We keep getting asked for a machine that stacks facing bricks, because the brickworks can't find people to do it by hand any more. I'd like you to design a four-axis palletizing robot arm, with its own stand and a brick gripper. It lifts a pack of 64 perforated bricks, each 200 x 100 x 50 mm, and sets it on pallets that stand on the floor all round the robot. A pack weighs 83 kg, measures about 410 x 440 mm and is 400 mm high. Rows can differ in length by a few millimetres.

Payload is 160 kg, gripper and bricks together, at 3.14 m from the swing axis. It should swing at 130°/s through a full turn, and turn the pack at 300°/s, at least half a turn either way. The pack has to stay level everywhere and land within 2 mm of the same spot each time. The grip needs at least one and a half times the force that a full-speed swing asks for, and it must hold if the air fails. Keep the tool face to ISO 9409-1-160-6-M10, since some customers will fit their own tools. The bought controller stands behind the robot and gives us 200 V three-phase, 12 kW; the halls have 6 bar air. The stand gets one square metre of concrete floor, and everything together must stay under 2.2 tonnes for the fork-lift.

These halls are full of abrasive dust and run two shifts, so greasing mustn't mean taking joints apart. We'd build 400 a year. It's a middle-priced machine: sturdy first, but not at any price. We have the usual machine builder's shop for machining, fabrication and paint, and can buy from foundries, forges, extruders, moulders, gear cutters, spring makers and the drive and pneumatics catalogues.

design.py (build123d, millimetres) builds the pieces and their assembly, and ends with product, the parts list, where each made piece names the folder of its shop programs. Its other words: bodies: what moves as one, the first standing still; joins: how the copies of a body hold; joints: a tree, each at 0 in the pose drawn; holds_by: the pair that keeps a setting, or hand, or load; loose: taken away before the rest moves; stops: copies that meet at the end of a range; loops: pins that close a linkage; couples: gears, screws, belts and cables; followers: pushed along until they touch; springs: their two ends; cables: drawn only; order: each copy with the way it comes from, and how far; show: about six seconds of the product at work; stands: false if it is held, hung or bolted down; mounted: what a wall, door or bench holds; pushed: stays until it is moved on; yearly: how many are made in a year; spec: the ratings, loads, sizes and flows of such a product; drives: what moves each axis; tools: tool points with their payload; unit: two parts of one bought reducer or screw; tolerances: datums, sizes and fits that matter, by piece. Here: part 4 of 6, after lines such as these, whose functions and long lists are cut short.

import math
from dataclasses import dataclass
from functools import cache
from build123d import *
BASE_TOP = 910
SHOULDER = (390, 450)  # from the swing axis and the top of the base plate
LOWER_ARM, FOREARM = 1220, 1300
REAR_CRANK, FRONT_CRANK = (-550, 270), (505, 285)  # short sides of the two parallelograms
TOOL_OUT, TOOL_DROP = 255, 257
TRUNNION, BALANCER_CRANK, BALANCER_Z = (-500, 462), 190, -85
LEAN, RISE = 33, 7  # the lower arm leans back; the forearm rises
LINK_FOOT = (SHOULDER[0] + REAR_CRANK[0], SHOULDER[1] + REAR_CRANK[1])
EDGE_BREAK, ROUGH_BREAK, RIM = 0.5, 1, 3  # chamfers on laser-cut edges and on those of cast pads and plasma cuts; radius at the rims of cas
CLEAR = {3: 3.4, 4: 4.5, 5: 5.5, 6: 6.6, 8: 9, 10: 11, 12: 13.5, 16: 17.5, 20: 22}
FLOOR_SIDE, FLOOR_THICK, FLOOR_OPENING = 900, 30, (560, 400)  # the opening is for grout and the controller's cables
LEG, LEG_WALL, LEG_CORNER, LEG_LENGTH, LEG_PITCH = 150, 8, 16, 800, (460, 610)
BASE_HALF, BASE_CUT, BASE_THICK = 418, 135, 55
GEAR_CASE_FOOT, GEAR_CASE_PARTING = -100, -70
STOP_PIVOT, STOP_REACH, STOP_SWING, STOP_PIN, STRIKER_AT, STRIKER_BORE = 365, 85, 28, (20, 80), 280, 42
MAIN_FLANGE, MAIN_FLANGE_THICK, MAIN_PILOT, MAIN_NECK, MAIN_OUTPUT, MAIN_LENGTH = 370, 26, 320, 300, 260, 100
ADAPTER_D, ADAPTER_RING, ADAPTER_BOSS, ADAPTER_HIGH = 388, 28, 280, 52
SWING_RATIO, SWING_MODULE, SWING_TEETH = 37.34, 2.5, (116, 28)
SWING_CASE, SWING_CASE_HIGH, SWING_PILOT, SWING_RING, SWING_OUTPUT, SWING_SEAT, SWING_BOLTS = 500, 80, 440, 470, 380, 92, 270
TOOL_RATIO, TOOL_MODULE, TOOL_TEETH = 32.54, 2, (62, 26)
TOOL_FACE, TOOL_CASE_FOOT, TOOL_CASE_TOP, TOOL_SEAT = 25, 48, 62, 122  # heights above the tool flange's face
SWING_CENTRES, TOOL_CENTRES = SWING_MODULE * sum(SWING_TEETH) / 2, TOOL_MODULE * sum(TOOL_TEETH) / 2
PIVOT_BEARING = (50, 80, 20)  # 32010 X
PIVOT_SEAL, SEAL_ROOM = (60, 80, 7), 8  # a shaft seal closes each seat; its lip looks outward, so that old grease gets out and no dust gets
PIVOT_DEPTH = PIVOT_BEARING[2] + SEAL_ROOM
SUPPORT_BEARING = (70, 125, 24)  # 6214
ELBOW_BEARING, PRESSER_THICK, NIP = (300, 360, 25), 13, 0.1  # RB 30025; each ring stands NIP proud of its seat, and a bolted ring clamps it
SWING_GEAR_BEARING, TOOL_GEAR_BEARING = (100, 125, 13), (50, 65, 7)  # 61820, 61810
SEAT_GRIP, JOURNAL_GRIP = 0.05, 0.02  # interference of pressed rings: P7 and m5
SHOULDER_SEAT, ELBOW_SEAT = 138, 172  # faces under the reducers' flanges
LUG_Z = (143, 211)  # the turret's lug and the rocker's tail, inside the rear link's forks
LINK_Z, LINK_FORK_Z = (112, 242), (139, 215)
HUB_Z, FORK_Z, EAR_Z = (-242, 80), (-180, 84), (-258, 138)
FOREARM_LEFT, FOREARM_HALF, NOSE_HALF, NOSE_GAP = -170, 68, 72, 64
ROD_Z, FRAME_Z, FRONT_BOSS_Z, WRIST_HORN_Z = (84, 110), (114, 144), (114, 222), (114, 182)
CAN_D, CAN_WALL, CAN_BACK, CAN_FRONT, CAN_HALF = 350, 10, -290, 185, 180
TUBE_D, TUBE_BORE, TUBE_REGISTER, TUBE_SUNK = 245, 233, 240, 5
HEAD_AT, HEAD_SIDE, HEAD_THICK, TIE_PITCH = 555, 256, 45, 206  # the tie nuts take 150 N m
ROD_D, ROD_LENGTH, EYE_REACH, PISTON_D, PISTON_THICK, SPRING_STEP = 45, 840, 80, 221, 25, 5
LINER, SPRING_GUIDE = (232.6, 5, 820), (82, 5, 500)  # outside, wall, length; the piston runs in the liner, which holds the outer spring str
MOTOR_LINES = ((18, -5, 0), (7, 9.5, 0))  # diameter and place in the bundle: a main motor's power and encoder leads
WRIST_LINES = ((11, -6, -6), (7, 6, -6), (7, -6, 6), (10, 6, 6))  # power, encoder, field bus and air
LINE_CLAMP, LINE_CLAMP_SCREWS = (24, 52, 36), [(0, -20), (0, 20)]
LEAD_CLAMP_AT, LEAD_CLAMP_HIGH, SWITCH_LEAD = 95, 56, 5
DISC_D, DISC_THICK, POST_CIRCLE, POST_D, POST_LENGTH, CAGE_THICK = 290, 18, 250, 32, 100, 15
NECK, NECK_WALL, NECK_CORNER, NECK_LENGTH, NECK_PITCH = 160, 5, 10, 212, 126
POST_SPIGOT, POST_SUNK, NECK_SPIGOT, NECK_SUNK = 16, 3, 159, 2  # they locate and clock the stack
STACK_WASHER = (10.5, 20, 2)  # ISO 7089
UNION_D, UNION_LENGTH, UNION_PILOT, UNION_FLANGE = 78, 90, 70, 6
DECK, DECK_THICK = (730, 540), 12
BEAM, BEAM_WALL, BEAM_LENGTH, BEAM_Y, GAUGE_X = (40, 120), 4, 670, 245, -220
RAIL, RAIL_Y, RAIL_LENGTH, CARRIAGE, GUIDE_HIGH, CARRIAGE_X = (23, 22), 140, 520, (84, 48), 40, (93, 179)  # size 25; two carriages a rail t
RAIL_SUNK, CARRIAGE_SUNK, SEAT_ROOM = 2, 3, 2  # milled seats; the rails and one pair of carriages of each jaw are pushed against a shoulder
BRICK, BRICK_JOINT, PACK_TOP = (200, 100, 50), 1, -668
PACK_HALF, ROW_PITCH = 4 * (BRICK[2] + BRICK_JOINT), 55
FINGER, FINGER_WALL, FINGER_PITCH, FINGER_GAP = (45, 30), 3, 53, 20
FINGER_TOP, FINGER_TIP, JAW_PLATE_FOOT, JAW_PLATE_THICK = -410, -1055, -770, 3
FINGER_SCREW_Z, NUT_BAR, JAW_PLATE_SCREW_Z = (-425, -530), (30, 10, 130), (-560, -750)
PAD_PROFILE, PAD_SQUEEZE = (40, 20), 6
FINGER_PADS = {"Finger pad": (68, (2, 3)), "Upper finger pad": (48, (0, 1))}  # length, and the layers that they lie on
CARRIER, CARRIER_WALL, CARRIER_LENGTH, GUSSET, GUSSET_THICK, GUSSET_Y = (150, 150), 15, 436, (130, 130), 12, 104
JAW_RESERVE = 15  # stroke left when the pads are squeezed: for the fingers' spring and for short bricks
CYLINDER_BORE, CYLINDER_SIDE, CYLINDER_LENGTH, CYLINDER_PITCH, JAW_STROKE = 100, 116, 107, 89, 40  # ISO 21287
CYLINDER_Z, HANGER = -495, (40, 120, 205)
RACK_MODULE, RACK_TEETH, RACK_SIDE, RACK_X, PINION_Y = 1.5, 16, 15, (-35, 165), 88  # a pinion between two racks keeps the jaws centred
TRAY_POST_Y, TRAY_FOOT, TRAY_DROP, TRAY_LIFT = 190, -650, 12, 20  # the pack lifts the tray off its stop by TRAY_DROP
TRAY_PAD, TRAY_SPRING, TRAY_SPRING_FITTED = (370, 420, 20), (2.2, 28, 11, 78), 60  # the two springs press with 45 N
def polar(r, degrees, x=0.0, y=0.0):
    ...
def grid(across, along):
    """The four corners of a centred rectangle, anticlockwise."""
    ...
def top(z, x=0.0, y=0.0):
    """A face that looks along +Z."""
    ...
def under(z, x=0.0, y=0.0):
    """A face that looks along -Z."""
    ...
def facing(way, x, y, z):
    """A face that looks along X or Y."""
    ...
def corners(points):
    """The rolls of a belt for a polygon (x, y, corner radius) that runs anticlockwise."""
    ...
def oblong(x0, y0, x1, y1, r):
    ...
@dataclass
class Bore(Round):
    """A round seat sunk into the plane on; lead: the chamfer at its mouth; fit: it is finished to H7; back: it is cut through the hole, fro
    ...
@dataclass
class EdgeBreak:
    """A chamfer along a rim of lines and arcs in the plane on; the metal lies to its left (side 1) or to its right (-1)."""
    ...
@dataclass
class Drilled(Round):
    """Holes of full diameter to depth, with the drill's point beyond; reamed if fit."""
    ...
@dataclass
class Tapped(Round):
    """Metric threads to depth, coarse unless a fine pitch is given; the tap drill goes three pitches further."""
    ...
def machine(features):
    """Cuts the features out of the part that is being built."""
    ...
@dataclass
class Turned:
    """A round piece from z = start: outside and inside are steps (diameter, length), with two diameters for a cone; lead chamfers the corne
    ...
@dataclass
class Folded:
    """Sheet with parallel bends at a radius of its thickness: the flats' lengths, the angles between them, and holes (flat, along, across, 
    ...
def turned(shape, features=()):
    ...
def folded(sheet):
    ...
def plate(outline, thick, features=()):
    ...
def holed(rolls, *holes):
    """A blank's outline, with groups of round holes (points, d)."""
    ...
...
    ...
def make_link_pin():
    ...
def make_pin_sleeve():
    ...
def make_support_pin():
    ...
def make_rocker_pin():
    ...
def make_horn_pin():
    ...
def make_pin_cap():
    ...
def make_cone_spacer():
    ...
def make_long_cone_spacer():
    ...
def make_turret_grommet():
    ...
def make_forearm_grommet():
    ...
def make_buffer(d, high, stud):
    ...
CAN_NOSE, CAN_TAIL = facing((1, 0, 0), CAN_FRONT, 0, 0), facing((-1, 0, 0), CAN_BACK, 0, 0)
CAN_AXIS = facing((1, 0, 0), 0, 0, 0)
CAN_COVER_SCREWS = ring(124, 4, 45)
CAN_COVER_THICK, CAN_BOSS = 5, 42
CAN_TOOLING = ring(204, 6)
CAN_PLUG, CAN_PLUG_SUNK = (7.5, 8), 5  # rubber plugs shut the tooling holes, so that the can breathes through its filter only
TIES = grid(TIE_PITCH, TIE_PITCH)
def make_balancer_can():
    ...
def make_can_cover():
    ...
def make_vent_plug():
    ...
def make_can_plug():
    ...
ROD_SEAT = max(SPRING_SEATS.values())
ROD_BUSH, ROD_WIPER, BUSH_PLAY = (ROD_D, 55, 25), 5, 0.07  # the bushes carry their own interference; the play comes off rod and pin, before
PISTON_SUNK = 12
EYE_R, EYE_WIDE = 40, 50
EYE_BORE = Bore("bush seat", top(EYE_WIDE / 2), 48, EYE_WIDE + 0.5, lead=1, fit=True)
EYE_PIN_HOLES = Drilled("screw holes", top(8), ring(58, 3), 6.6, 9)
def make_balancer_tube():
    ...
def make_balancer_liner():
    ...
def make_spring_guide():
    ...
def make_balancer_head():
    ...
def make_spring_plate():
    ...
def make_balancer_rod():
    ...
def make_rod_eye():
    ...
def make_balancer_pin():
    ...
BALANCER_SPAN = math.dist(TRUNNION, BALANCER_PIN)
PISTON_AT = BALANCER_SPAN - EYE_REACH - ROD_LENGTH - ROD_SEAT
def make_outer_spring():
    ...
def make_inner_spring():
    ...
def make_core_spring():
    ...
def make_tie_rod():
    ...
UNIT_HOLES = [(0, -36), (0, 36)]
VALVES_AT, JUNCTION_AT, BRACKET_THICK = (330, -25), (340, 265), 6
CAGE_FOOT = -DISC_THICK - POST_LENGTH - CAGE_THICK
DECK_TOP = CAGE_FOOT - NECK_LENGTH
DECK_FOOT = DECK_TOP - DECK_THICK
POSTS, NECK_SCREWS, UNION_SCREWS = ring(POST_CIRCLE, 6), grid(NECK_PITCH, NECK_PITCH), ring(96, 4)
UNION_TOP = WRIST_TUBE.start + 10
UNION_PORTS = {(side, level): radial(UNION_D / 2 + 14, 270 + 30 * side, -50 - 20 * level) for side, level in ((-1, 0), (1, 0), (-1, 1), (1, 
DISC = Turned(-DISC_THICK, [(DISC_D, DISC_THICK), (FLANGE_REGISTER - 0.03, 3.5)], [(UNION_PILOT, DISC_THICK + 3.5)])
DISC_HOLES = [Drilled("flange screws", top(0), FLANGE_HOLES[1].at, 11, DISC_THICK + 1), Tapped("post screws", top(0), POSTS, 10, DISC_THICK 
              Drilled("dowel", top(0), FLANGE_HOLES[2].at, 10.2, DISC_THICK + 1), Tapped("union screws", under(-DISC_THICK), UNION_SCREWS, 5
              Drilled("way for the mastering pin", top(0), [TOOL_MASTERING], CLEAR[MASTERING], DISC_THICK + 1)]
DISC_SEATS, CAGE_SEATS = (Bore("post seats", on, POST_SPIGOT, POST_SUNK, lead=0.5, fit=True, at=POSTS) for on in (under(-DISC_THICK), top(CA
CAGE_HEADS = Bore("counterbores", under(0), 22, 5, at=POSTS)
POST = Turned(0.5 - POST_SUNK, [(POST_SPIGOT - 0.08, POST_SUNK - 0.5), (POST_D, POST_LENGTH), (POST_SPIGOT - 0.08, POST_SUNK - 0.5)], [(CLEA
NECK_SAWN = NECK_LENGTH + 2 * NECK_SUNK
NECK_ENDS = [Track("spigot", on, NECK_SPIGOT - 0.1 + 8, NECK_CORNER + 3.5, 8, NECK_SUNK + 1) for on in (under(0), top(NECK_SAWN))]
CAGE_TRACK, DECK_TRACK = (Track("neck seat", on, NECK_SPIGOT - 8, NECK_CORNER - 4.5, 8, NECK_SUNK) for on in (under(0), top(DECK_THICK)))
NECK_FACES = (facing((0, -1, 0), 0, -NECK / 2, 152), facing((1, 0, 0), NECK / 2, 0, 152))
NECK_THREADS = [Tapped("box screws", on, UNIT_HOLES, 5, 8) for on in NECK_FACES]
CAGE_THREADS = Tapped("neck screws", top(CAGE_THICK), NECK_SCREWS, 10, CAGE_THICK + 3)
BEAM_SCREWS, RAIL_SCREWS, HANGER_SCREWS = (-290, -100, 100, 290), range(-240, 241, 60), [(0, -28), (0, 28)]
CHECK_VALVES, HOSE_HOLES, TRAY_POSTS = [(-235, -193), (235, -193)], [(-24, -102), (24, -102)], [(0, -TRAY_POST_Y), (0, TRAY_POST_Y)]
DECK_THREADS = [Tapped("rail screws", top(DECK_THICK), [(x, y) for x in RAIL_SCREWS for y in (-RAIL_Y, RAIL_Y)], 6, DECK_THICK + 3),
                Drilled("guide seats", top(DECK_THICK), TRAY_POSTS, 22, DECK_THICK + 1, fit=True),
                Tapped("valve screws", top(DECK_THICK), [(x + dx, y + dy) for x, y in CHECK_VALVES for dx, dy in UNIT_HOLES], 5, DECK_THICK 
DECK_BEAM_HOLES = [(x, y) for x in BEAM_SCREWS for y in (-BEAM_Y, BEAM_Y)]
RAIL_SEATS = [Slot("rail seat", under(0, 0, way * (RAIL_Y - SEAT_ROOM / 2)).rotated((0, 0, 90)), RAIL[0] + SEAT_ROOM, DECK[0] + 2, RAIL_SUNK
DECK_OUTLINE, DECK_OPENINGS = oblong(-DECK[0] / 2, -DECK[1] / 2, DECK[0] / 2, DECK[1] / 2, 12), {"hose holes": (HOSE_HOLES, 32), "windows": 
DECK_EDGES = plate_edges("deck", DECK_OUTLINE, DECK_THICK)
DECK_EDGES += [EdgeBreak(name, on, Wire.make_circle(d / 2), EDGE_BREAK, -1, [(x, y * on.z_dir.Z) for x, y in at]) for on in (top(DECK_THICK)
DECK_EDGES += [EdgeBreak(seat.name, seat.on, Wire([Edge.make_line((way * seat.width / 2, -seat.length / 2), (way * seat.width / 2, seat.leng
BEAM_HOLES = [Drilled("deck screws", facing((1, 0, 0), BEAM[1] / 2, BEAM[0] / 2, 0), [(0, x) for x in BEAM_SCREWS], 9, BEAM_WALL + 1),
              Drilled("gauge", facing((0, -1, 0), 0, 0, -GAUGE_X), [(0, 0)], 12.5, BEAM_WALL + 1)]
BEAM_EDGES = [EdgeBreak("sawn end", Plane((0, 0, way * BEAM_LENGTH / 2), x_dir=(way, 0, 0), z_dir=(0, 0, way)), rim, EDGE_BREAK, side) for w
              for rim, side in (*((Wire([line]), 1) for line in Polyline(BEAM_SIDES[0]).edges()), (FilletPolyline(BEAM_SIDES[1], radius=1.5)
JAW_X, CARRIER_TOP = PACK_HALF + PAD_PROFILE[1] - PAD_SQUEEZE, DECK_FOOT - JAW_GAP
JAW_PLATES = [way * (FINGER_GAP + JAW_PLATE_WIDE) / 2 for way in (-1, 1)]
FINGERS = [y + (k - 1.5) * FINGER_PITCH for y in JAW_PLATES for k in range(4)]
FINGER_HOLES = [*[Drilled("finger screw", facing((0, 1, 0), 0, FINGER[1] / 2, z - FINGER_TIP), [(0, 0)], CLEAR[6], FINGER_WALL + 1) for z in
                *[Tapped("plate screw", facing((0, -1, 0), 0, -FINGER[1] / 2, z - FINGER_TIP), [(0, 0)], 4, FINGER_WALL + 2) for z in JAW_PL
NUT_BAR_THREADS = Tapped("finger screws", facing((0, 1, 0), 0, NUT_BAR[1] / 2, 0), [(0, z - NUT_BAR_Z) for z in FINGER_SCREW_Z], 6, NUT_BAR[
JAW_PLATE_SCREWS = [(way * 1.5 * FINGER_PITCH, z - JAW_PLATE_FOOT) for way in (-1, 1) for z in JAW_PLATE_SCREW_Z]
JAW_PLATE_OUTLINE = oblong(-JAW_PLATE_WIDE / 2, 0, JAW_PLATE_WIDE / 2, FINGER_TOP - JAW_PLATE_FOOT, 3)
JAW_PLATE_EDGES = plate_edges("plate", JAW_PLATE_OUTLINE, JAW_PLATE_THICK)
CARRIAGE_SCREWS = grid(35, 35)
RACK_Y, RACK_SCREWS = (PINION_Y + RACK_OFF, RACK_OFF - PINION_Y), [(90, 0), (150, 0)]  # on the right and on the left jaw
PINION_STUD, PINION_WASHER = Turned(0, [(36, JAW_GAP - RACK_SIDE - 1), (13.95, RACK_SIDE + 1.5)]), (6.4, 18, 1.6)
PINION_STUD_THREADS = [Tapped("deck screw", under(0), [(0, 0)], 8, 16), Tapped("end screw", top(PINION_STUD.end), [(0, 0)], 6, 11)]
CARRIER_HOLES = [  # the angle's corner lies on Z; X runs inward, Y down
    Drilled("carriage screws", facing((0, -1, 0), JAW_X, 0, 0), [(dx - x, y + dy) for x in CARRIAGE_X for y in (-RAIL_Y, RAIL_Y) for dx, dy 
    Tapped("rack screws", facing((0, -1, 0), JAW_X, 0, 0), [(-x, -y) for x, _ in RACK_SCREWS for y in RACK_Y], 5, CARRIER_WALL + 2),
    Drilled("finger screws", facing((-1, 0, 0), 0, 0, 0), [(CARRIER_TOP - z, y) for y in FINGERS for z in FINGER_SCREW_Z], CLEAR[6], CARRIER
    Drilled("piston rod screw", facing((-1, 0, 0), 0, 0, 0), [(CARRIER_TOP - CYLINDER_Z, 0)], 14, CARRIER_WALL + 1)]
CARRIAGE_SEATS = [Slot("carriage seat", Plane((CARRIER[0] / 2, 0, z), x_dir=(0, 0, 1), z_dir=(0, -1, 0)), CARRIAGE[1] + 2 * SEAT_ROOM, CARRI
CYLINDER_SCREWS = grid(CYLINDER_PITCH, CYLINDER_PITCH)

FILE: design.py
HANGER_THREADS = [Tapped("deck screws", top(0), HANGER_SCREWS, 12, 26),
                  *[Tapped("cylinder screws", facing((way, 0, 0), way * HANGER[0] / 2, 0, CYLINDER_Z - DECK_FOOT), CYLINDER_SCREWS, 8, HANGER[0] / 2) for way in (1, -1)]]
TRAY = Folded(3, 390, [44, 424, 44], [90, 90], [(1, 212 + y, 0, 11) for _, y in TRAY_POSTS])  # its springs press it on the top layer
TRAY_RIMS = [Plane((0, 0, z), x_dir=(0, 1, 0), z_dir=(-1, 0, 0)) for z in (TRAY.thick / 2, TRAY.flats[1] + 3.5 * TRAY.thick)]
TRAY_EDGES = [EdgeBreak("rim", on, Wire([Edge.make_line((-TRAY.width / 2, way * TRAY.thick / 2), (TRAY.width / 2, way * TRAY.thick / 2))]), EDGE_BREAK, -way)
              for on in TRAY_RIMS for way in (-1, 1)]
POST_GUIDE = Turned(TRAY_LIFT - TRAY_SPRING_FITTED, [(21.5, TRAY_SPRING_FITTED - TRAY_LIFT), (22.09, DECK_THICK), (28, 55)])  # from the deck's underside
POST_GUIDE_BORE = Drilled("bore", top(POST_GUIDE.end), [(0, 0)], 16, POST_GUIDE.end - POST_GUIDE.start + 1, fit=True)
SPRING_SEAT, STOP_WASHER = (17, 30, 3), (8.4, 24, 2)
SPRING_SEAT_AT, TRAY_POST_TOP = DECK_FOOT - TRAY_SPRING_FITTED - SPRING_SEAT[2], DECK_FOOT + POST_GUIDE.end + TRAY_DROP
TRAY_POST = Turned(0, [(20, SPRING_SEAT_AT - TRAY_FOOT - TRAY.thick), (POST_GUIDE_BORE.d - 0.2, TRAY_POST_TOP - SPRING_SEAT_AT)])
TRAY_POST_THREADS = [Tapped("end thread", on, [(0, 0)], d, 22) for on, d in ((under(0), 10), (top(TRAY_POST.end), 8))]


def make_gripper_disc():
    return turned(DISC, [*DISC_HOLES, DISC_SEATS])


def make_union_body():
    with BuildPart() as body:
        outside = [(UNION_D, UNION_LENGTH - UNION_FLANGE), (110, UNION_FLANGE), (UNION_PILOT - 0.1, 10)]
        revolve(Turned(-DISC_THICK - UNION_LENGTH, outside, [(0, 10), (48.1, UNION_LENGTH - 20), (32, 20)]).sketch(), Axis.Z)
        with Locations(*[port.offset(-16) for port in UNION_PORTS.values()]):
            Cylinder(6.5, 16, align=UP)
        machine([Bore("screws", top(-DISC_THICK), CLEAR[5], UNION_FLANGE, at=UNION_SCREWS)])
    return body.part


def make_union_shaft():
    """Its keys lie in the notch of the wrist's cable tube, so that it stands still with the hoses that it takes."""
    with BuildPart() as shaft:
        revolve(Turned(10.05 - DISC_THICK - UNION_LENGTH, [(48, UNION_LENGTH - 20.1), (31.8, UNION_TOP + DISC_THICK + 10.05)]).sketch(), Axis.Z)
        with Locations(top(WRIST_TUBE.start - 0.5)):
            Box(35, WRIST_TUBE_NOTCH.width - 0.1, 2 * WRIST_TUBE_NOTCH.depth)
    return shaft.part


@cache
def make_cage_post():
    return turned(POST)


def cage_plate_blank():
    return holed([(0, 0, DISC_D / 2)], (POSTS, CLEAR[10]), ([(0, 0)], 120))


def make_cage_plate():
    return plate(cage_plate_blank(), CAGE_THICK, [CAGE_THREADS, CAGE_SEATS, CAGE_HEADS, CAGE_TRACK])


def make_gripper_neck():
    return box_tube(NECK, NECK, NECK_WALL, NECK_CORNER, NECK_SAWN, NECK_ENDS + NECK_THREADS)


def gripper_deck_blank():
    return holed(DECK_OUTLINE, (NECK_SCREWS, 11), (DECK_BEAM_HOLES, 10), (HANGER_SCREWS, 13.5), ([(0, PINION_Y)], CLEAR[8]), *DECK_OPENINGS.values())


def make_gripper_deck():
    return plate(gripper_deck_blank(), DECK_THICK, [*DECK_THREADS, DECK_TRACK, *RAIL_SEATS, *DECK_EDGES])


@cache
def make_gripper_beam():
    with BuildPart() as channel:
        with BuildSketch():
            Rectangle(BEAM[1], BEAM[0], align=(Align.CENTER, Align.MIN))
            with Locations((0, BEAM_WALL)):
                Rectangle(BEAM[1] - 2 * BEAM_WALL, BEAM[0], align=(Align.CENTER, Align.MIN), mode=Mode.SUBTRACT)
        extrude(amount=BEAM_LENGTH / 2, both=True)
        machine(BEAM_HOLES + BEAM_EDGES)
    return channel.part


def make_pressure_gauge():
    return turned(Turned(-14, [(12, 14), (50, 20)], lead=1), [Bore("dial", top(20), 44, 2)])


@cache
def make_jaw_carrier():
    with BuildPart() as angle:
        with BuildSketch():
            Rectangle(CARRIER[0], CARRIER_WALL, align=Align.MIN)
            Rectangle(CARRIER_WALL, CARRIER[1], align=Align.MIN)
        extrude(amount=CARRIER_LENGTH / 2, both=True)
        machine(CARRIAGE_SEATS + CARRIER_HOLES)
    return angle.part


def jaw_gusset_blank():
    return holed(corners([(0, 0, 8), (GUSSET[0], 0, 2), (GUSSET[0], 15, 4), (15, GUSSET[1], 4), (0, GUSSET[1], 2)]))


@cache
def make_jaw_gusset():
    return plate(jaw_gusset_blank(), GUSSET_THICK)


@cache
def make_finger():
    return box_tube(*FINGER, FINGER_WALL, FINGER_WALL + 1, FINGER_TOP - FINGER_TIP, FINGER_HOLES)


@cache
def make_nut_bar():
    with BuildPart() as bar:
        Box(*NUT_BAR)
        machine([NUT_BAR_THREADS])
    return bar.part


def jaw_plate_blank():
    return holed(JAW_PLATE_OUTLINE, (JAW_PLATE_SCREWS, CLEAR[4]))


@cache
def make_jaw_plate():
    return plate(jaw_plate_blank(), JAW_PLATE_THICK, JAW_PLATE_EDGES)


def rubber_pad(name):
    with BuildPart() as pad:
        Box(*PAD_PROFILE, FINGER_PADS[name][0], align=UP)
    return pad.part


@cache
def make_finger_pad():
    return rubber_pad("Finger pad")


@cache
def make_upper_finger_pad():
    return rubber_pad("Upper finger pad")


@cache
def make_jaw_rack():
    """Drawn to its pitch line."""
    with BuildPart() as rack:
        with Locations((sum(RACK_X) / 2, 0)):
            Box(RACK_X[1] - RACK_X[0], RACK_SIDE - RACK_MODULE, RACK_SIDE, align=UP)
        machine([Bore("screws", top(RACK_SIDE), CLEAR[5], RACK_SIDE, at=RACK_SCREWS)])
    return rack.part


def make_pinion_stud():
    return turned(PINION_STUD, PINION_STUD_THREADS)


def make_cylinder_hanger():
    with BuildPart() as hanger:
        Box(*HANGER, align=(Align.CENTER, Align.CENTER, Align.MAX))
        machine(HANGER_THREADS)
    return hanger.part


def make_hold_down_tray():
    return machined(folded(TRAY), TRAY_EDGES)


@cache
def make_tray_post():
    return turned(TRAY_POST, TRAY_POST_THREADS)


def tray_pad_blank():
    width, length, _ = TRAY_PAD
    return holed(oblong(-width / 2, -length / 2, width / 2, length / 2, 10), (TRAY_POSTS, 20))


def make_tray_pad():
    return plate(tray_pad_blank(), TRAY_PAD[2])


@cache
def make_post_guide():
    return turned(POST_GUIDE, [POST_GUIDE_BORE])


@cache
def make_tray_spring():
    return round_tube(TRAY_SPRING[1], TRAY_SPRING[0], TRAY_SPRING_FITTED)


@cache
def make_guide_rail():
    width, high = RAIL
    with BuildPart() as rail:
        Box(RAIL_LENGTH, width, high, align=UP)
        with Locations((0, -width / 2, 11), (0, width / 2, 11)):
            Box(RAIL_LENGTH, 6, 5, align=UP, mode=Mode.SUBTRACT)
        machine([Bore("screws", top(high), d, depth, at=[(x, 0) for x in RAIL_SCREWS]) for d, depth in ((11, 9), (7, high))])
    return rail.part


@cache
def make_guide_carriage():
    width, high = RAIL
    with BuildPart() as carriage:
        with Locations(top(5.5)):
            Box(*CARRIAGE, GUIDE_HIGH - 5.5, align=UP)
        Box(CARRIAGE[0], width + 0.06, high + 0.03, align=UP, mode=Mode.SUBTRACT)
        with Locations((0, -width / 2, 11.03), (0, width / 2, 11.03)):
            Box(CARRIAGE[0], 5.9, 4.94, align=UP)
        machine([Bore("threads", top(GUIDE_HIGH), 6, 10, at=CARRIAGE_SCREWS)])
    return carriage.part


@cache
def make_cylinder_body():
    with BuildPart() as body:
        with BuildSketch():
            RectangleRounded(CYLINDER_SIDE, CYLINDER_SIDE, 10)
        extrude(amount=CYLINDER_LENGTH)
        revolve(Turned(10, [(CYLINDER_BORE, JAW_STROKE + 25), (25.06, CYLINDER_LENGTH - JAW_STROKE - 35)], lead=0).sketch(), Axis.Z, mode=Mode.SUBTRACT)
        machine([Bore("screws", top(CYLINDER_LENGTH), 9, CYLINDER_LENGTH, at=CYLINDER_SCREWS)])
    return body.part


@cache
def make_cylinder_rod():
    reach = JAW_X - CARRIER_WALL - HANGER[0] / 2
    return turned(Turned(10 + JAW_RESERVE, [(CYLINDER_BORE - 0.06, 25), (25, reach - 35 - JAW_RESERVE)]), [Bore("thread", top(reach), 12, 24)])


def make_brick_pack():
    """Four layers on edge: the upper two show their ends, the lower two their perforations."""
    long, high, thick = BRICK
    with BuildPart() as pack:
        Box(2 * PACK_HALF, 8 * ROW_PITCH, 4 * high, align=(Align.CENTER, Align.CENTER, Align.MAX))
        ends = (-4 * ROW_PITCH, 4 * ROW_PITCH)
        with Locations(*[(0, y, -k * high) for y in ends for k in (1, 2, 3)]):
            Box(2 * PACK_HALF, 50, 3, mode=Mode.SUBTRACT)
        with Locations(*[(x, y, z) for y in ends for x, z in [*((k * (thick + BRICK_JOINT), -high) for k in range(-3, 4)), (0, -3 * high)]]):
            Box(3, 50, 2 * high, mode=Mode.SUBTRACT)
        with Locations(*[(x + k * long / 8, y, z - 3 * high + dz) for y in ends for x, z in grid(PACK_HALF, high) for k in range(-3, 4) for dz in (-20, 20)]):
            Box(13, 50, 22, mode=Mode.SUBTRACT)
    return pack.part


# ---------------------------------------------------------------- where the links stand
BASE = Pos(0, 0, BASE_TOP)
TURRET = BASE * facing((1, 0, 0), 0, 0, 0).location
LOWER = TURRET * Pos(*SHOULDER) * Rot(0, 0, 90 + LEAN)

REAR = TURRET * Pos(*LINK_FOOT) * Rot(0, 0, 90 + LEAN)
ROCKER = TURRET * Pos(*polar(LOWER_ARM, 90 + LEAN, *SHOULDER))
FORE = ROCKER * Rot(0, 0, RISE)
FORWARD = ROCKER * Pos(*FRONT_CRANK) * Rot(0, 0, RISE)
WRIST = ROCKER * Pos(*polar(FOREARM, RISE))
TOOL = WRIST * Pos(TOOL_OUT, -TOOL_DROP) * Rot(-90, 0, 0)
GRIP = TOOL * Rot(0, 0, -90)
JAWS = (GRIP, GRIP * Rot(0, 0, 180))
CAN = TURRET * Pos(*TRUNNION, BALANCER_Z) * Rot(0, 0, math.degrees(math.asin((BALANCER_PIN[1] - TRUNNION[1]) / BALANCER_SPAN)))
BALANCER = CAN * CAN_AXIS.location
SHOULDER_CASE, SHOULDER_OUTPUT = TURRET * Pos(*SHOULDER, SHOULDER_SEAT), LOWER * Pos(0, 0, SHOULDER_SEAT)
ELBOW_CASE, ELBOW_OUTPUT = ROCKER * Pos(0, 0, ELBOW_SEAT), FORE * Pos(0, 0, ELBOW_SEAT)
ADAPTERS = [case * Pos(0, 0, MAIN_FLANGE_THICK) for case in (SHOULDER_CASE, ELBOW_CASE)]
MAIN_MOTORS = [BASE * Pos(SWING_CENTRES, 0, GEAR_CASE_FOOT) * FLIP, ADAPTERS[0] * Pos(0, 0, ADAPTER_HIGH), ADAPTERS[1] * Pos(0, 0, ADAPTER_HIGH) * Rot(0, 0, -90)]
MAIN_INPUTS = [motor * Pos(0, 0, -ADAPTER_HIGH - MAIN_FLANGE_THICK) for motor in MAIN_MOTORS[1:]]
WRIST_MOTOR = TOOL * Pos(TOOL_CENTRES, 0, TOOL_SEAT) * Rot(0, 0, 180)
MOTORS = [*((place, MAIN_SERVO) for place in MAIN_MOTORS), (WRIST_MOTOR, WRIST_SERVO)]
POWER_PLUGS = [place * m.power_socket.location * Rot(0, 0, turn) for (place, m), turn in zip(MOTORS, (-90, 0, 0, 0))]
ENCODER_PLUGS = [place * m.encoder_socket.location for place, m in MOTORS]
SWING_WHEEL, WRIST_WHEEL = BASE * Rot(0, 0, 180 / SWING_TEETH[0]), TOOL * Rot(0, 0, 180 / TOOL_TEETH[0])
STOP = BASE * Pos(0, -STOP_PIVOT)
REFERENCE_SWITCH, CAP = BASE * SWITCH_SEAT.location, BASE * Pos(0, 0, TURRET_FLOOR[1])
TURRET_GROMMET = TURRET * MOTOR_LEAD.on.location * Pos(*MOTOR_LEAD_AT) * Rot(0, 0, -90)
BOX_FRAME = BASE * Plane((BOX_X - 59, 0, -BASE_THICK - LIP - 2 * BOX.thick), x_dir=(0, 0, 1), z_dir=(1, 0, 0)).location
BOX_ROOF, BOX_BACK, BOX_FLOOR = (BOX_FRAME * place for place in BOX_PLACES[1:4])
BOX_FRONT = BOX_FRAME * Pos(-BOX_MOUTH / 2, 0)
BOX_ENDS = [BOX_FRONT * Rot(0, 0, turn) * facing((0, -1, 0), 0, -BOX.width / 2, 0).location for turn in (0, 180)]
BOX_NUTS = spots([BOX_BACK * Pos(*CELLS_AT)], CELL_SCREWS, 0, FLIP)
EARTH = BOX_BACK * Pos(*EARTH_AT)
SOCKETS = [BOX_FLOOR * Pos(55, y) * FLIP for y in SOCKET_Y]
GLANDS = [BOX_FLOOR * Pos(55, y) * FLIP * Rot(0, 0, turn) for y, turn in zip(GLAND_Y, (180, 0, 300, 0))]
AIR_INLET, SWITCH_GLAND = (BOX_FLOOR * Pos(*at) * FLIP for at in (AIR_AT, SWITCH_GLAND_AT))
SHIMS = [TURRET * on.location for on in TRUNNION_FACES] + [WRIST * on.offset(-WRIST_RECESS).location for on in WRIST_FACES]
STUB_PINS = [shim * Pos(0, 0, SHIM) for shim in SHIMS]
LINK_PINS = [REAR * Pos(x, 0, LINK_Z[1]) for x in (0, LOWER_ARM)]
SLEEVES = [REAR * Pos(x, 0, LUG_Z[0]) * FLIP for x in (0, LOWER_ARM)]
SUPPORT_PINS = [TURRET * SHOULDER_PIN_FACE.location, LOWER * ELBOW_PIN_FACE.location]
PIN_CAPS = [FORWARD * Pos(0, 0, FRONT_BOSS_Z[1]), FORWARD * Pos(FOREARM, 0, WRIST_HORN_Z[1])]
PIVOT_FACES = [frame * on.location for frame, at, (z0, z1) in (
    (TURRET, LINK_FOOT, LUG_Z), (ROCKER, REAR_CRANK, LUG_Z), (ROCKER, FRONT_CRANK, FRONT_BOSS_Z), (WRIST, FRONT_CRANK, WRIST_HORN_Z),
    (FORE, (FOREARM, 0), (-NOSE_HALF, NOSE_HALF)), (CAN, (0, 0), (-CAN_HALF, CAN_HALF))) for on in (under(z0, *at), top(z1, *at))]
PIVOTS = spots(PIVOT_FACES, CENTRE, -PIVOT_DEPTH)
SUPPORTS = [LOWER * Pos(0, 0, HUB_Z[0]), FORE * Pos(0, 0, FOREARM_LEFT)]
CONE_SPACERS = [place * FLIP for place in PIVOTS[0:8:2]]
OUTER_PRESSER, INNER_PRESSER = LOWER * Pos(LOWER_ARM, 0, PRESSER_AT), ROCKER * under(ELBOW_BEARING_AT).location
OUTLET_PLUGS = [frame * on.offset(0.5).location for frame, on in ((TURRET, SWING_OUTLET), (LOWER, LOWER_OUTLET), (FORE, FOREARM_OUTLET), (TOOL, FLANGE_OUTLET))]
CLAMPS = [TURRET * TURRET_CLAMP.location, *(REAR * on.location for on in LINK_CLAMPS), ROCKER * ROCKER_CLAMP.location, *(LOWER * on.location for on in LOWER_CLAMPS)]
LINE_CLAMPS = [*(FORE * on.location for on in FOREARM_LINE_SEATS), WRIST * WRIST_LINE_SEAT.location]
LEAD_CLAMPS = [motor * MAIN_SERVO.eye_thread.on.location for motor in MAIN_MOTORS[1:]]
OUTLETS = [TURRET * on.location for on in (RIGHT_OUTLET, LEFT_OUTLET)]
ELBOW_COVER = LOWER * under(EAR_Z[0], LOWER_ARM).location
VALVES, JUNCTION = (WRIST * Pos(*at, FRAME_Z[1] + BRACKET_THICK) for at in (VALVES_AT, JUNCTION_AT))
NECK_BOXES = [GRIP * Pos(0, 0, DECK_TOP - NECK_SUNK) * on.location for on in NECK_FACES]
DECK_VALVES = [GRIP * Pos(*at, DECK_TOP) for at in CHECK_VALVES]
RAILS = [GRIP * Pos(0, y, DECK_FOOT + RAIL_SUNK) * FLIP for y in (-RAIL_Y, RAIL_Y)]
CARRIAGES = [jaw * Pos(x, y, DECK_FOOT + RAIL_SUNK) * FLIP for jaw in JAWS for x in CARRIAGE_X for y in (-RAIL_Y, RAIL_Y)]
RACKS, PINION = [jaw * Pos(0, y, CARRIER_TOP) for jaw, y in zip(JAWS, RACK_Y)], GRIP * Pos(0, PINION_Y, DECK_FOOT) * FLIP
BEAMS = [side * Plane((0, -BEAM_Y - BEAM[0] / 2, DECK_FOOT - BEAM[1] / 2), x_dir=(0, 0, 1), z_dir=(-1, 0, 0)).location for side in JAWS]
GAUGE = BEAMS[0] * BEAM_HOLES[1].on.location
CYLINDERS = [jaw * facing((1, 0, 0), HANGER[0] / 2, 0, CYLINDER_Z).location for jaw in JAWS]
JAW_FACES = [jaw * facing((1, 0, 0), JAW_X, 0, 0).location for jaw in JAWS]
GREASE_PORTS = [seats(BASE, GEAR_CASE_PORTS), *(seats(adapter, ADAPTER_PORTS) for adapter in ADAPTERS), seats(TOOL, WRIST_PORTS)]
NIPPLES = [*(ports[0] for ports in GREASE_PORTS), *spots(STUB_PINS, CENTRE, STUB_PIN.end),
           *(frame * on.offset(0.5).location for frame, on in ((TURRET, TURRET_NIPPLE), (LOWER, ELBOW_NIPPLE), *((ROCKER, on) for on in ROCKER_NIPPLES), (WRIST, WRIST_NIPPLE)))]
STACK_WASHERS = (spots([TOOL], DISC_HOLES[0].at, -DISC_THICK, FLIP), spots([TOOL], POSTS, CAGE_FOOT + CAGE_HEADS.depth, FLIP), spots([GRIP], NECK_SCREWS, DECK_FOOT, FLIP))
SCREWS = {  # ISO 4762, 12.9: thread, length, places
    "Base screw": (20, 60, seats(BASE, BASE_HEADS, BASE_HEADS.depth)),
    "Swing ring screw": (12, 80, seats(BASE, SWING_CASE_HOLES, SWING_CASE_HOLES.depth)),
    "Swing output screw": (16, 100, seats(BASE, SWING_OUTPUT_HOLES, SWING_OUTPUT_HOLES.depth)),
    "Swing gear screw": (8, 35, seats(SWING_WHEEL, SWING_GEAR_HOLES)),
    "Gear case screw": (10, 50, seats(BASE, GEAR_CASE_HEADS, GEAR_CASE_HEADS.depth)),
    "Swing pinion screw": (8, 25, [MAIN_MOTORS[0] * FLIP * Pos(0, 0, 75)]),
    "Main motor screw": (12, 35, spots(MAIN_MOTORS, MAIN_SERVO.holes, MOTOR_FLANGE)),
    "Grease plug": (8, 10, [port for ports in GREASE_PORTS for port in ports[1:]]),
    "Stop screw": (16, 70, seats(STOP, STOP_HEADS, STOP_HEADS.depth)),
    "Switch screw": (5, 35, spots([REFERENCE_SWITCH], SWITCH_SCREWS, SWITCH[2] - 5)),
    "Cap screw": (5, 35, seats(CAP, CAP_HOLES)),
    "Line clamp screw": (5, 50, spots(LINE_CLAMPS, LINE_CLAMP_SCREWS, LINE_CLAMP[2])),
    "Box screw": (8, 16, spots([BOX_ROOF], [(55, -BOX_SCREW_Y), (55, BOX_SCREW_Y)], BOX.thick)),
    "Box cover screw": (4, 8, spots([BOX_FRONT], COVER_SCREWS, -GASKET_FITTED - BOX_COVER[2], FLIP)),
    "Board screw": (3, 6, spots([BOX_BACK * Pos(*BOARD_AT)], BOARD_HOLES, 8 + BOARD_THICK)),
    "Battery screw": (4, 12, spots([BOX_BACK * Pos(*CELLS_AT)], CELL_SCREWS, BOX.thick + 8)),
    "Reducer ring screw": (12, 75, spots(ADAPTERS, ADAPTER_HOLES.at, ADAPTER_RING)),
    "Reducer case screw": (8, 35, [seat for case in (SHOULDER_CASE, ELBOW_CASE) for seat in seats(case, MAIN_CASE_HEADS, MAIN_CASE_HEADS.depth)]),
    "Outer presser screw": (6, 20, spots([OUTER_PRESSER], PRESSER_SCREWS, PRESSER_THICK - PRESSER_SUNK)),
    "Inner presser screw": (6, 20, spots([INNER_PRESSER], MAIN_NECK_THREADS.at, PRESSER_THICK - PRESSER_SUNK)),
    "Reducer output screw": (16, 150, [seat for output in (SHOULDER_OUTPUT, ELBOW_OUTPUT) for seat in seats(output, MAIN_OUTPUT_HEADS, MAIN_OUTPUT_HEADS.depth)]),
    "Input gear screw": (8, 70, spots(MAIN_INPUTS, CENTRE, INPUT_TIP, FLIP)),
    "Support pin screw": (10, 30, spots(SUPPORT_PINS, SUPPORT_HOLES.at, 14)),
    "Stub pin screw": (8, 30, spots(STUB_PINS, STUB_HOLES.at, 12)),
    "Link pin screw": (8, 25, spots(LINK_PINS, LINK_PIN_HOLES[0].at, 12)),
    "Pin end screw": (12, 30, spots(SLEEVES, CENTRE, SLEEVE.end) + spots(PIN_CAPS, CENTRE, PIN_CAP.end)),
    "Piston screw": (20, 55, [BALANCER * Pos(0, 0, PISTON_AT - PISTON_THICK + PISTON_SUNK) * FLIP]),
    "Can cover screw": (8, 16, spots([CAN * CAN_TAIL.location], CAN_COVER_SCREWS, CAN_COVER_THICK)),
    "Balancer pin screw": (6, 16, seats(LOWER * BALANCER_PIN_FACE.location, EYE_PIN_HOLES)),
    "Elbow cover screw": (6, 16, seats(ELBOW_COVER, ELBOW_COVER_HOLES)),
    "Forearm cover screw": (5, 12, spots([FORE * HATCH_SEAT.location], HATCH_SCREWS, HATCH_THICK)),
    "Wrist cover screw": (6, 12, spots([WRIST * on.location for on in WRIST_FACES], WRIST_COVER_SCREWS, 3)),
    "Clamp screw": (8, 20, spots(CLAMPS, CLAMP_HOLES.at, 10)),
    "Outlet screw": (6, 16, spots(OUTLETS, OUTLET_HOLES.at, 6)),
    "Wrist ring screw": (10, 90, seats(TOOL, TOOL_CASE_HOLES)[2:]),
    "Wrist case screw": (10, 30, seats(TOOL, TOOL_CASE_HOLES)[:2]),
    "Wrist gear screw": (5, 25, seats(WRIST_WHEEL, WRIST_GEAR_HOLES)),
    "Wrist pinion screw": (6, 25, [WRIST_MOTOR * FLIP * Pos(0, 0, WRIST_PINION.end + 3)]),
    "Wrist motor screw": (8, 30, spots([WRIST_MOTOR], WRIST_SERVO.holes, MOTOR_FLANGE)),
    "Flange screw": (10, 25, seats(TOOL, FLANGE_HOLES[0])),
    "Bracket screw": (8, 20, spots([WRIST], BRACKET_SCREWS, FRAME_Z[1] + BRACKET_THICK)),
    "Unit screw": (5, 16, spots([VALVES, JUNCTION, *NECK_BOXES, *DECK_VALVES], UNIT_HOLES, 10)),
    "Tool screw": (10, 35, spots(STACK_WASHERS[0], CENTRE, STACK_WASHER[2])),
    "Union screw": (5, 16, spots([GRIP], UNION_SCREWS, -DISC_THICK - UNION_FLANGE, FLIP)),
    "Post screw": (10, 130, spots(STACK_WASHERS[1], CENTRE, STACK_WASHER[2])),
    "Neck screw": (10, 240, spots(STACK_WASHERS[2], CENTRE, STACK_WASHER[2])),
    "Beam screw": (8, 30, spots([GRIP], DECK_BEAM_HOLES, DECK_TOP)),
    "Rail screw": (6, 25, spots(RAILS, [(x, 0) for x in RAIL_SCREWS], RAIL[1] - 9)),
    "Hanger screw": (12, 35, spots([GRIP], HANGER_SCREWS, DECK_TOP)),
    "Cylinder screw": (8, 120, spots(CYLINDERS, CYLINDER_SCREWS, CYLINDER_LENGTH)),
    "Carriage screw": (6, 20, spots(CARRIAGES, CARRIAGE_SCREWS, GUIDE_HIGH + CARRIER_WALL - CARRIAGE_SUNK)),
    "Cylinder rod screw": (12, 35, spots(JAW_FACES, [(0, CYLINDER_Z)])),
    "Finger screw": (6, 30, spots(JAW_FACES, [(y, z) for y in FINGERS for z in FINGER_SCREW_Z], -CARRIER_WALL, FLIP)),
    "Jaw plate screw": (4, 8, spots(JAW_FACES, [(y + dy, JAW_PLATE_FOOT + dz) for y in JAW_PLATES for dy, dz in JAW_PLATE_SCREWS], FINGER[1] + JAW_PLATE_THICK)),
    "Rack screw": (5, 25, spots(RACKS, RACK_SCREWS, RACK_SIDE)),
    "Stud screw": (8, 25, [GRIP * Pos(0, PINION_Y, DECK_TOP)]),
    "Pinion screw": (6, 10, [PINION * Pos(0, 0, PINION_STUD.end + PINION_WASHER[2])]),
    "Tray post screw": (8, 20, spots([GRIP], TRAY_POSTS, TRAY_POST_TOP + STOP_WASHER[2])),
    "Tray screw": (10, 20, spots([GRIP], TRAY_POSTS, TRAY_FOOT, FLIP)),
}


def pad_places(name):
    length, layers = FINGER_PADS[name]
    return [jaw * Pos(JAW_X - PAD_PROFILE[1] / 2, y, PACK_TOP - (k + 0.5) * BRICK[1] - length / 2) * Rot(0, 0, 90) for jaw in JAWS for y in FINGERS for k in layers]


def screws(name):
    d, length, places = SCREWS[name]
    return [place * make_cap_screw(d, length) for place in places]


if __name__ == "__main__":
    assembly = Compound(children=[
        Pos(0, 0, 0) * make_floor_plate(),  # Floor plate-1
        *[place * make_floor_anchor() for place in seats(Location(), ANCHORS)],  # Floor anchor
        *[Pos(x, y, FLOOR_THICK) * make_stand_column() for x, y in LEGS],  # Stand column
        *[Pos(x, y, FLOOR_THICK + LEG_LENGTH) * make_column_cap() for x, y in LEGS],  # Column cap
        BASE * make_base_plate(),  # Base plate-1
        BASE * make_swing_reducer_case(),  # Swing reducer case-1
        BASE * make_swing_reducer_output(),  # Swing reducer output-1
        SWING_WHEEL * make_swing_reducer_input(),  # Swing reducer input-1
        BASE * Pos(0, 0, 1.2) * make_o_ring(445),  # Swing case O-ring-1
        BASE * Pos(0, 0, SWING_SEAT - 1.2) * make_o_ring(325),  # Swing output O-ring-1
        BASE * Pos(*SWING_CASE_DOWEL, -12) * make_dowel(),  # Swing case dowel-1
        BASE * Pos(*SWING_OUTPUT_DOWEL, SWING_SEAT - 12) * make_dowel(),  # Swing output dowel-1
        SWING_WHEEL * make_swing_gear(),  # Swing gear-1
        BASE * Pos(0, 0, SWING_GEAR.start) * make_inner_ring(*SWING_GEAR_BEARING),  # Swing gear bearing inner-1
        BASE * Pos(0, 0, SWING_GEAR.start) * make_outer_ring(*SWING_GEAR_BEARING),  # Swing gear bearing outer-1
        BASE * make_swing_gear_case(),  # Swing gear case-1
        BASE * Pos(*GEAR_CASE_DOWEL, -BASE_THICK - 12) * make_dowel(),  # Gear case dowel-1
        BASE * make_swing_cable_tube(),  # Swing cable tube-1
        BASE * Pos(0, 0, SWING_SEAL_AT) * make_ring(*SWING_SEAL),  # Swing shaft seal-1
        BASE * make_cable_liner(),  # Cable liner-1
        CAP * make_harness_cap(),  # Harness cap-1
        CAP * Pos(0, 0, CAP_HIGH) * make_cable_gland(AXIS_GLAND, AXIS_LINES),  # Axis gland-1
        CAP * Pos(0, 0, CAP_HIGH - CAP_ROOF - 6) * make_lock_nut(AXIS_GLAND),  # Axis gland nut-1
        REFERENCE_SWITCH * make_reference_switch(),  # Reference switch-1
        MAIN_MOTORS[0] * FLIP * make_swing_pinion(),  # Swing pinion-1
        MAIN_MOTORS[0] * FLIP * Pos(0, 0, 71) * make_ring(9, 42, 4),  # Swing pinion washer-1
        *[place * make_motor_stator(MAIN_SERVO) for place in MAIN_MOTORS],  # Main motor stator
        *[place * make_motor_rotor(MAIN_SERVO) for place in MAIN_MOTORS],  # Main motor rotor
        *[place * make_motor_brake(MAIN_SERVO) for place in MAIN_MOTORS],  # Main motor brake
        *[place * make_motor_end_cover(MAIN_SERVO) for place in MAIN_MOTORS],  # Main motor end cover
        *[place * make_motor_encoder(MAIN_SERVO) for place in MAIN_MOTORS],  # Main motor encoder
        *[place * make_power_plug() for place in POWER_PLUGS],  # Power plug
        *[place * make_encoder_plug() for place in ENCODER_PLUGS],  # Encoder plug
        STOP * make_stop_block(),  # Stop block-1
        *[place * make_stop_dowel() for place in spots([STOP], STOP_DOWELS, -STOP_PIN_SUNK)],  # Stop dowel
        STOP * make_ring(*DOG_SPACER),  # Dog spacer-1
        STOP * Pos(0, 0, DOG_SPACER[2]) * make_stop_dog(),  # Stop dog-1
        BOX_FRAME * make_connector_box(),  # Connector box-1
        *[place * make_box_end() for place in BOX_ENDS],  # Box end
        BOX_FRONT * Pos(0, 0, -GASKET_FITTED - BOX_COVER[2]) * make_box_cover(),  # Box cover-1
        BOX_FRONT * Pos(0, 0, -GASKET_FITTED) * make_box_gasket(),  # Box gasket-1
        *[place * make_standoff(4, COVER_STOP, BOX.thick + GASKET_FITTED) for place in spots([BOX_FRONT], COVER_SCREWS, BOX.thick, FLIP)],  # Cover standoff
        *[place * make_clinch_nut() for place in BOX_NUTS],  # Box nut
        EARTH * make_earth_stud(),  # Earth stud-1
        EARTH * Pos(0, 0, BOX.thick) * make_ring(6.4, 14, 1.5),  # Earth terminal-1
        EARTH * Pos(0, 0, BOX.thick + 1.5) * make_stop_nut(6),  # Earth nut-1
        *[place * make_standoff(3, 4.2, 8) for place in spots([BOX_BACK * Pos(*BOARD_AT)], BOARD_HOLES)],  # Standoff
        BOX_BACK * Pos(*BOARD_AT, 8) * make_backup_board(),  # Backup board-1
        BOX_BACK * Pos(*CELLS_AT, BOX.thick) * make_backup_battery(),  # Encoder backup cells-1
        SOCKETS[0] * make_panel_socket(SOCKET_THREADS[0], (0,)),  # Panel socket-1
        SOCKETS[0] * Pos(0, 0, -8) * make_lock_nut(SOCKET_THREADS[0]),  # Socket nut-1
        SOCKETS[1] * make_panel_socket(SOCKET_THREADS[1], (0, 110, 250)),  # Signal socket-1
        SOCKETS[1] * Pos(0, 0, -8) * make_lock_nut(SOCKET_THREADS[1]),  # Signal socket nut-1
        *[GLANDS[k] * make_cable_gland(GLAND, MOTOR_LINES) for k in (0, 1, 3)],  # Cable gland
        GLANDS[2] * make_cable_gland(GLAND, WRIST_LINES),  # Wrist gland-1
        SWITCH_GLAND * make_cable_gland(12, ((SWITCH_LEAD, 0, 0),)),  # Switch gland-1
        SWITCH_GLAND * Pos(0, 0, -8) * make_lock_nut(12),  # Switch gland nut-1
        *[place * Pos(0, 0, -8) * make_lock_nut(GLAND) for place in GLANDS],  # Gland nut
        AIR_INLET * make_air_inlet(),  # Air inlet-1
        AIR_INLET * Pos(0, 0, -8) * make_lock_nut(20),  # Air inlet nut-1
        TURRET * make_turret(),  # Turret-1
        TURRET * STRIKER_SEAT.location * make_stop_striker(),  # Stop striker-1

        *[TURRET * on.location * make_buffer(*SHOULDER_BUFFER) for on in SHOULDER_BUFFERS],  # Shoulder buffer
        TURRET_GROMMET * make_turret_grommet(),  # Turret grommet-1
        *[place * make_main_reducer_case() for place in (SHOULDER_CASE, ELBOW_CASE)],  # Main reducer case
        *[place * make_main_reducer_output() for place in (SHOULDER_OUTPUT, ELBOW_OUTPUT)],  # Main reducer output
        *[place * make_main_reducer_input() for place in MAIN_INPUTS],  # Main reducer input gear
        *[place * Pos(*MAIN_CASE_DOWEL, -14) * make_dowel(10, 50) for place in (SHOULDER_CASE, ELBOW_CASE)],  # Reducer case dowel
        *[place * Pos(*MAIN_OUTPUT_DOWEL, -MAIN_LENGTH - 18) * make_dowel() for place in (SHOULDER_OUTPUT, ELBOW_OUTPUT)],  # Reducer output dowel
        *[place * Pos(0, 0, -1.2) * make_o_ring(MAIN_PILOT) for place in ADAPTERS],  # Reducer case O-ring
        *[place * Pos(0, 0, 1.2 - MAIN_LENGTH) * make_o_ring(235) for place in (SHOULDER_OUTPUT, ELBOW_OUTPUT)],  # Reducer output O-ring
        *[place * Pos(0, 0, -1.2) * make_o_ring(115) for place in MAIN_MOTORS],  # Main motor O-ring
        *[place * make_motor_adapter() for place in ADAPTERS],  # Motor adapter
        *[place * make_grease_nipple() for place in NIPPLES],  # Grease nipple
        *[place * make_outlet_plug() for place in OUTLET_PLUGS],  # Outlet plug
        LOWER * make_lower_arm(),  # Lower arm-1
        ELBOW_COVER * make_elbow_cover(),  # Elbow cover-1
        *[place * make_support_pin() for place in SUPPORT_PINS],  # Support pin
        *[place * make_inner_ring(*SUPPORT_BEARING) for place in SUPPORTS],  # Support bearing inner
        *[place * make_outer_ring(*SUPPORT_BEARING) for place in SUPPORTS],  # Support bearing outer
        ROCKER * Pos(0, 0, ELBOW_BEARING_AT) * make_inner_ring(*ELBOW_BEARING),  # Elbow bearing inner-1
        ROCKER * Pos(0, 0, ELBOW_BEARING_AT) * make_elbow_outer_ring(),  # Elbow bearing outer-1
        OUTER_PRESSER * make_outer_presser_ring(),  # Outer presser ring-1
        INNER_PRESSER * make_inner_presser_ring(),  # Inner presser ring-1
        ROCKER * make_rocker(),  # Rocker-1
        REAR * make_rear_link(),  # Rear link-1
        *[place * make_link_pin() for place in LINK_PINS],  # Link pin
        *[place * make_pin_sleeve() for place in SLEEVES],  # Pin sleeve
        *[place * make_inner_ring(*PIVOT_BEARING) for place in PIVOTS],  # Pivot bearing inner
        *[place * make_outer_ring(*PIVOT_BEARING) for place in PIVOTS],  # Pivot bearing outer
        *[place * make_ring(*PIVOT_SEAL) for place in spots(PIVOT_FACES, CENTRE, 0.5 - SEAL_ROOM)],  # Pivot seal
        *[place * make_seal_sleeve() for place in PIVOT_FACES],  # Seal sleeve
        *[CONE_SPACERS[k] * make_cone_spacer() for k in (0, 1, 3)],  # Cone spacer
        CONE_SPACERS[2] * make_long_cone_spacer(),  # Long cone spacer-1
        *[place * make_pin_shim() for place in SHIMS],  # Pin shim
        *[place * make_stub_pin() for place in STUB_PINS],  # Stub pin
        FORE * make_forearm(),  # Forearm-1
        *[FORE * on.location * make_buffer(*ELBOW_BUFFER) for on in ELBOW_BUFFERS],  # Elbow buffer
        FORE * HATCH_SEAT.location * make_forearm_cover(),  # Forearm cover-1
        FORE * NOSE_EXIT.location * make_forearm_grommet(),  # Forearm grommet-1
        FORWARD * make_forward_link(),  # Forward link-1
        FORWARD * make_rocker_pin(),  # Rocker pin-1
        FORWARD * Pos(FOREARM, 0) * make_horn_pin(),  # Horn pin-1
        *[place * make_pin_cap() for place in PIN_CAPS],  # Pin cap
        CAN * make_balancer_can(),  # Balancer can-1
        CAN * CAN_TAIL.location * make_can_cover(),  # Can cover-1
        CAN * CAN_TAIL.offset(CAN_COVER_THICK).location * make_vent_plug(),  # Vent plug-1
        *[place * make_can_plug() for place in spots([CAN * CAN_TAIL.location], CAN_TOOLING, -CAN_PLUG_SUNK)],  # Can plug
        BALANCER * Pos(0, 0, CAN_FRONT - TUBE_SUNK) * make_balancer_tube(),  # Balancer tube-1
        BALANCER * Pos(0, 0, HEAD_AT + 4 - LINER[2]) * make_balancer_liner(),  # Balancer liner-1
        BALANCER * Pos(0, 0, HEAD_AT) * make_balancer_head(),  # Balancer head-1
        BALANCER * Pos(0, 0, HEAD_AT + TUBE_SUNK + ROD_SEAT) * make_ring(ROD_D, ROD_BUSH[1] + SEAT_GRIP, ROD_BUSH[2]),  # Rod bush-1
        BALANCER * Pos(0, 0, HEAD_AT + HEAD_THICK - ROD_WIPER) * make_ring(ROD_D - BUSH_PLAY, ROD_BUSH[1], ROD_WIPER),  # Rod wiper-1
        *[place * make_tie_rod() for place in spots([BALANCER], TIES, HEAD_AT + HEAD_THICK + 25)],  # Tie rod
        *[place * make_nut() for place in spots([BALANCER], TIES, HEAD_AT + HEAD_THICK)],  # Tie nut
        BALANCER * Pos(0, 0, PISTON_AT) * make_spring_plate(),  # Spring plate-1
        BALANCER * Pos(0, 0, PISTON_AT + ROD_SEAT) * make_balancer_rod(),  # Balancer rod-1
        BALANCER * Pos(0, 0, PISTON_AT + ROD_SEAT) * make_spring_guide(),  # Spring guide-1
        BALANCER * Pos(0, 0, PISTON_AT) * make_outer_spring(),  # Outer spring-1
        BALANCER * Pos(0, 0, PISTON_AT + SPRING_STEP) * make_inner_spring(),  # Inner spring-1
        BALANCER * Pos(0, 0, PISTON_AT + ROD_SEAT) * make_core_spring(),  # Core spring-1
        CAN * Pos(BALANCER_SPAN, 0) * make_rod_eye(),  # Rod eye-1
        CAN * Pos(BALANCER_SPAN, 0, -EYE_WIDE / 2) * make_ring(40, EYE_BORE.d + SEAT_GRIP, EYE_WIDE),  # Eye bush-1
        LOWER * BALANCER_PIN_FACE.location * make_balancer_pin(),  # Balancer pin-1
        *[place * make_conduit_clamp() for place in CLAMPS],  # Conduit clamp
        *[place * make_conduit_elbow() for place in OUTLETS],  # Conduit elbow
        *[place * make_line_clamp() for place in LINE_CLAMPS],  # Line clamp
        *[place * make_lead_clamp() for place in LEAD_CLAMPS],  # Lead clamp
        WRIST * make_wrist_housing(),  # Wrist housing-1
        *[WRIST * on.location * make_wrist_cover() for on in WRIST_FACES],  # Wrist cover
        TOOL * make_wrist_gear_case(),  # Wrist gear case-1
        TOOL * make_wrist_reducer_case(),  # Wrist reducer case-1
        TOOL * make_wrist_reducer_output(),  # Wrist reducer output-1
        WRIST_WHEEL * make_wrist_reducer_input(),  # Wrist reducer input-1
        TOOL * Pos(0, 0, TOOL_CASE_TOP - 1.2) * make_o_ring(170),  # Wrist case O-ring-1
        TOOL * Pos(0, 0, TOOL_FACE + 1.2) * make_o_ring(55),  # Wrist output O-ring-1
        WRIST_MOTOR * Pos(0, 0, -1.2) * make_o_ring(110),  # Wrist motor O-ring-1
        WRIST_WHEEL * make_wrist_gear(),  # Wrist gear-1
        TOOL * Pos(0, 0, TOOL_CASE_TOP + 40) * make_inner_ring(*TOOL_GEAR_BEARING),  # Wrist gear bearing inner-1
        TOOL * Pos(0, 0, TOOL_CASE_TOP + 40) * make_outer_ring(*TOOL_GEAR_BEARING),  # Wrist gear bearing outer-1
        TOOL * make_wrist_cable_tube(),  # Wrist cable tube-1
        WRIST_MOTOR * FLIP * make_wrist_pinion(),  # Wrist pinion-1
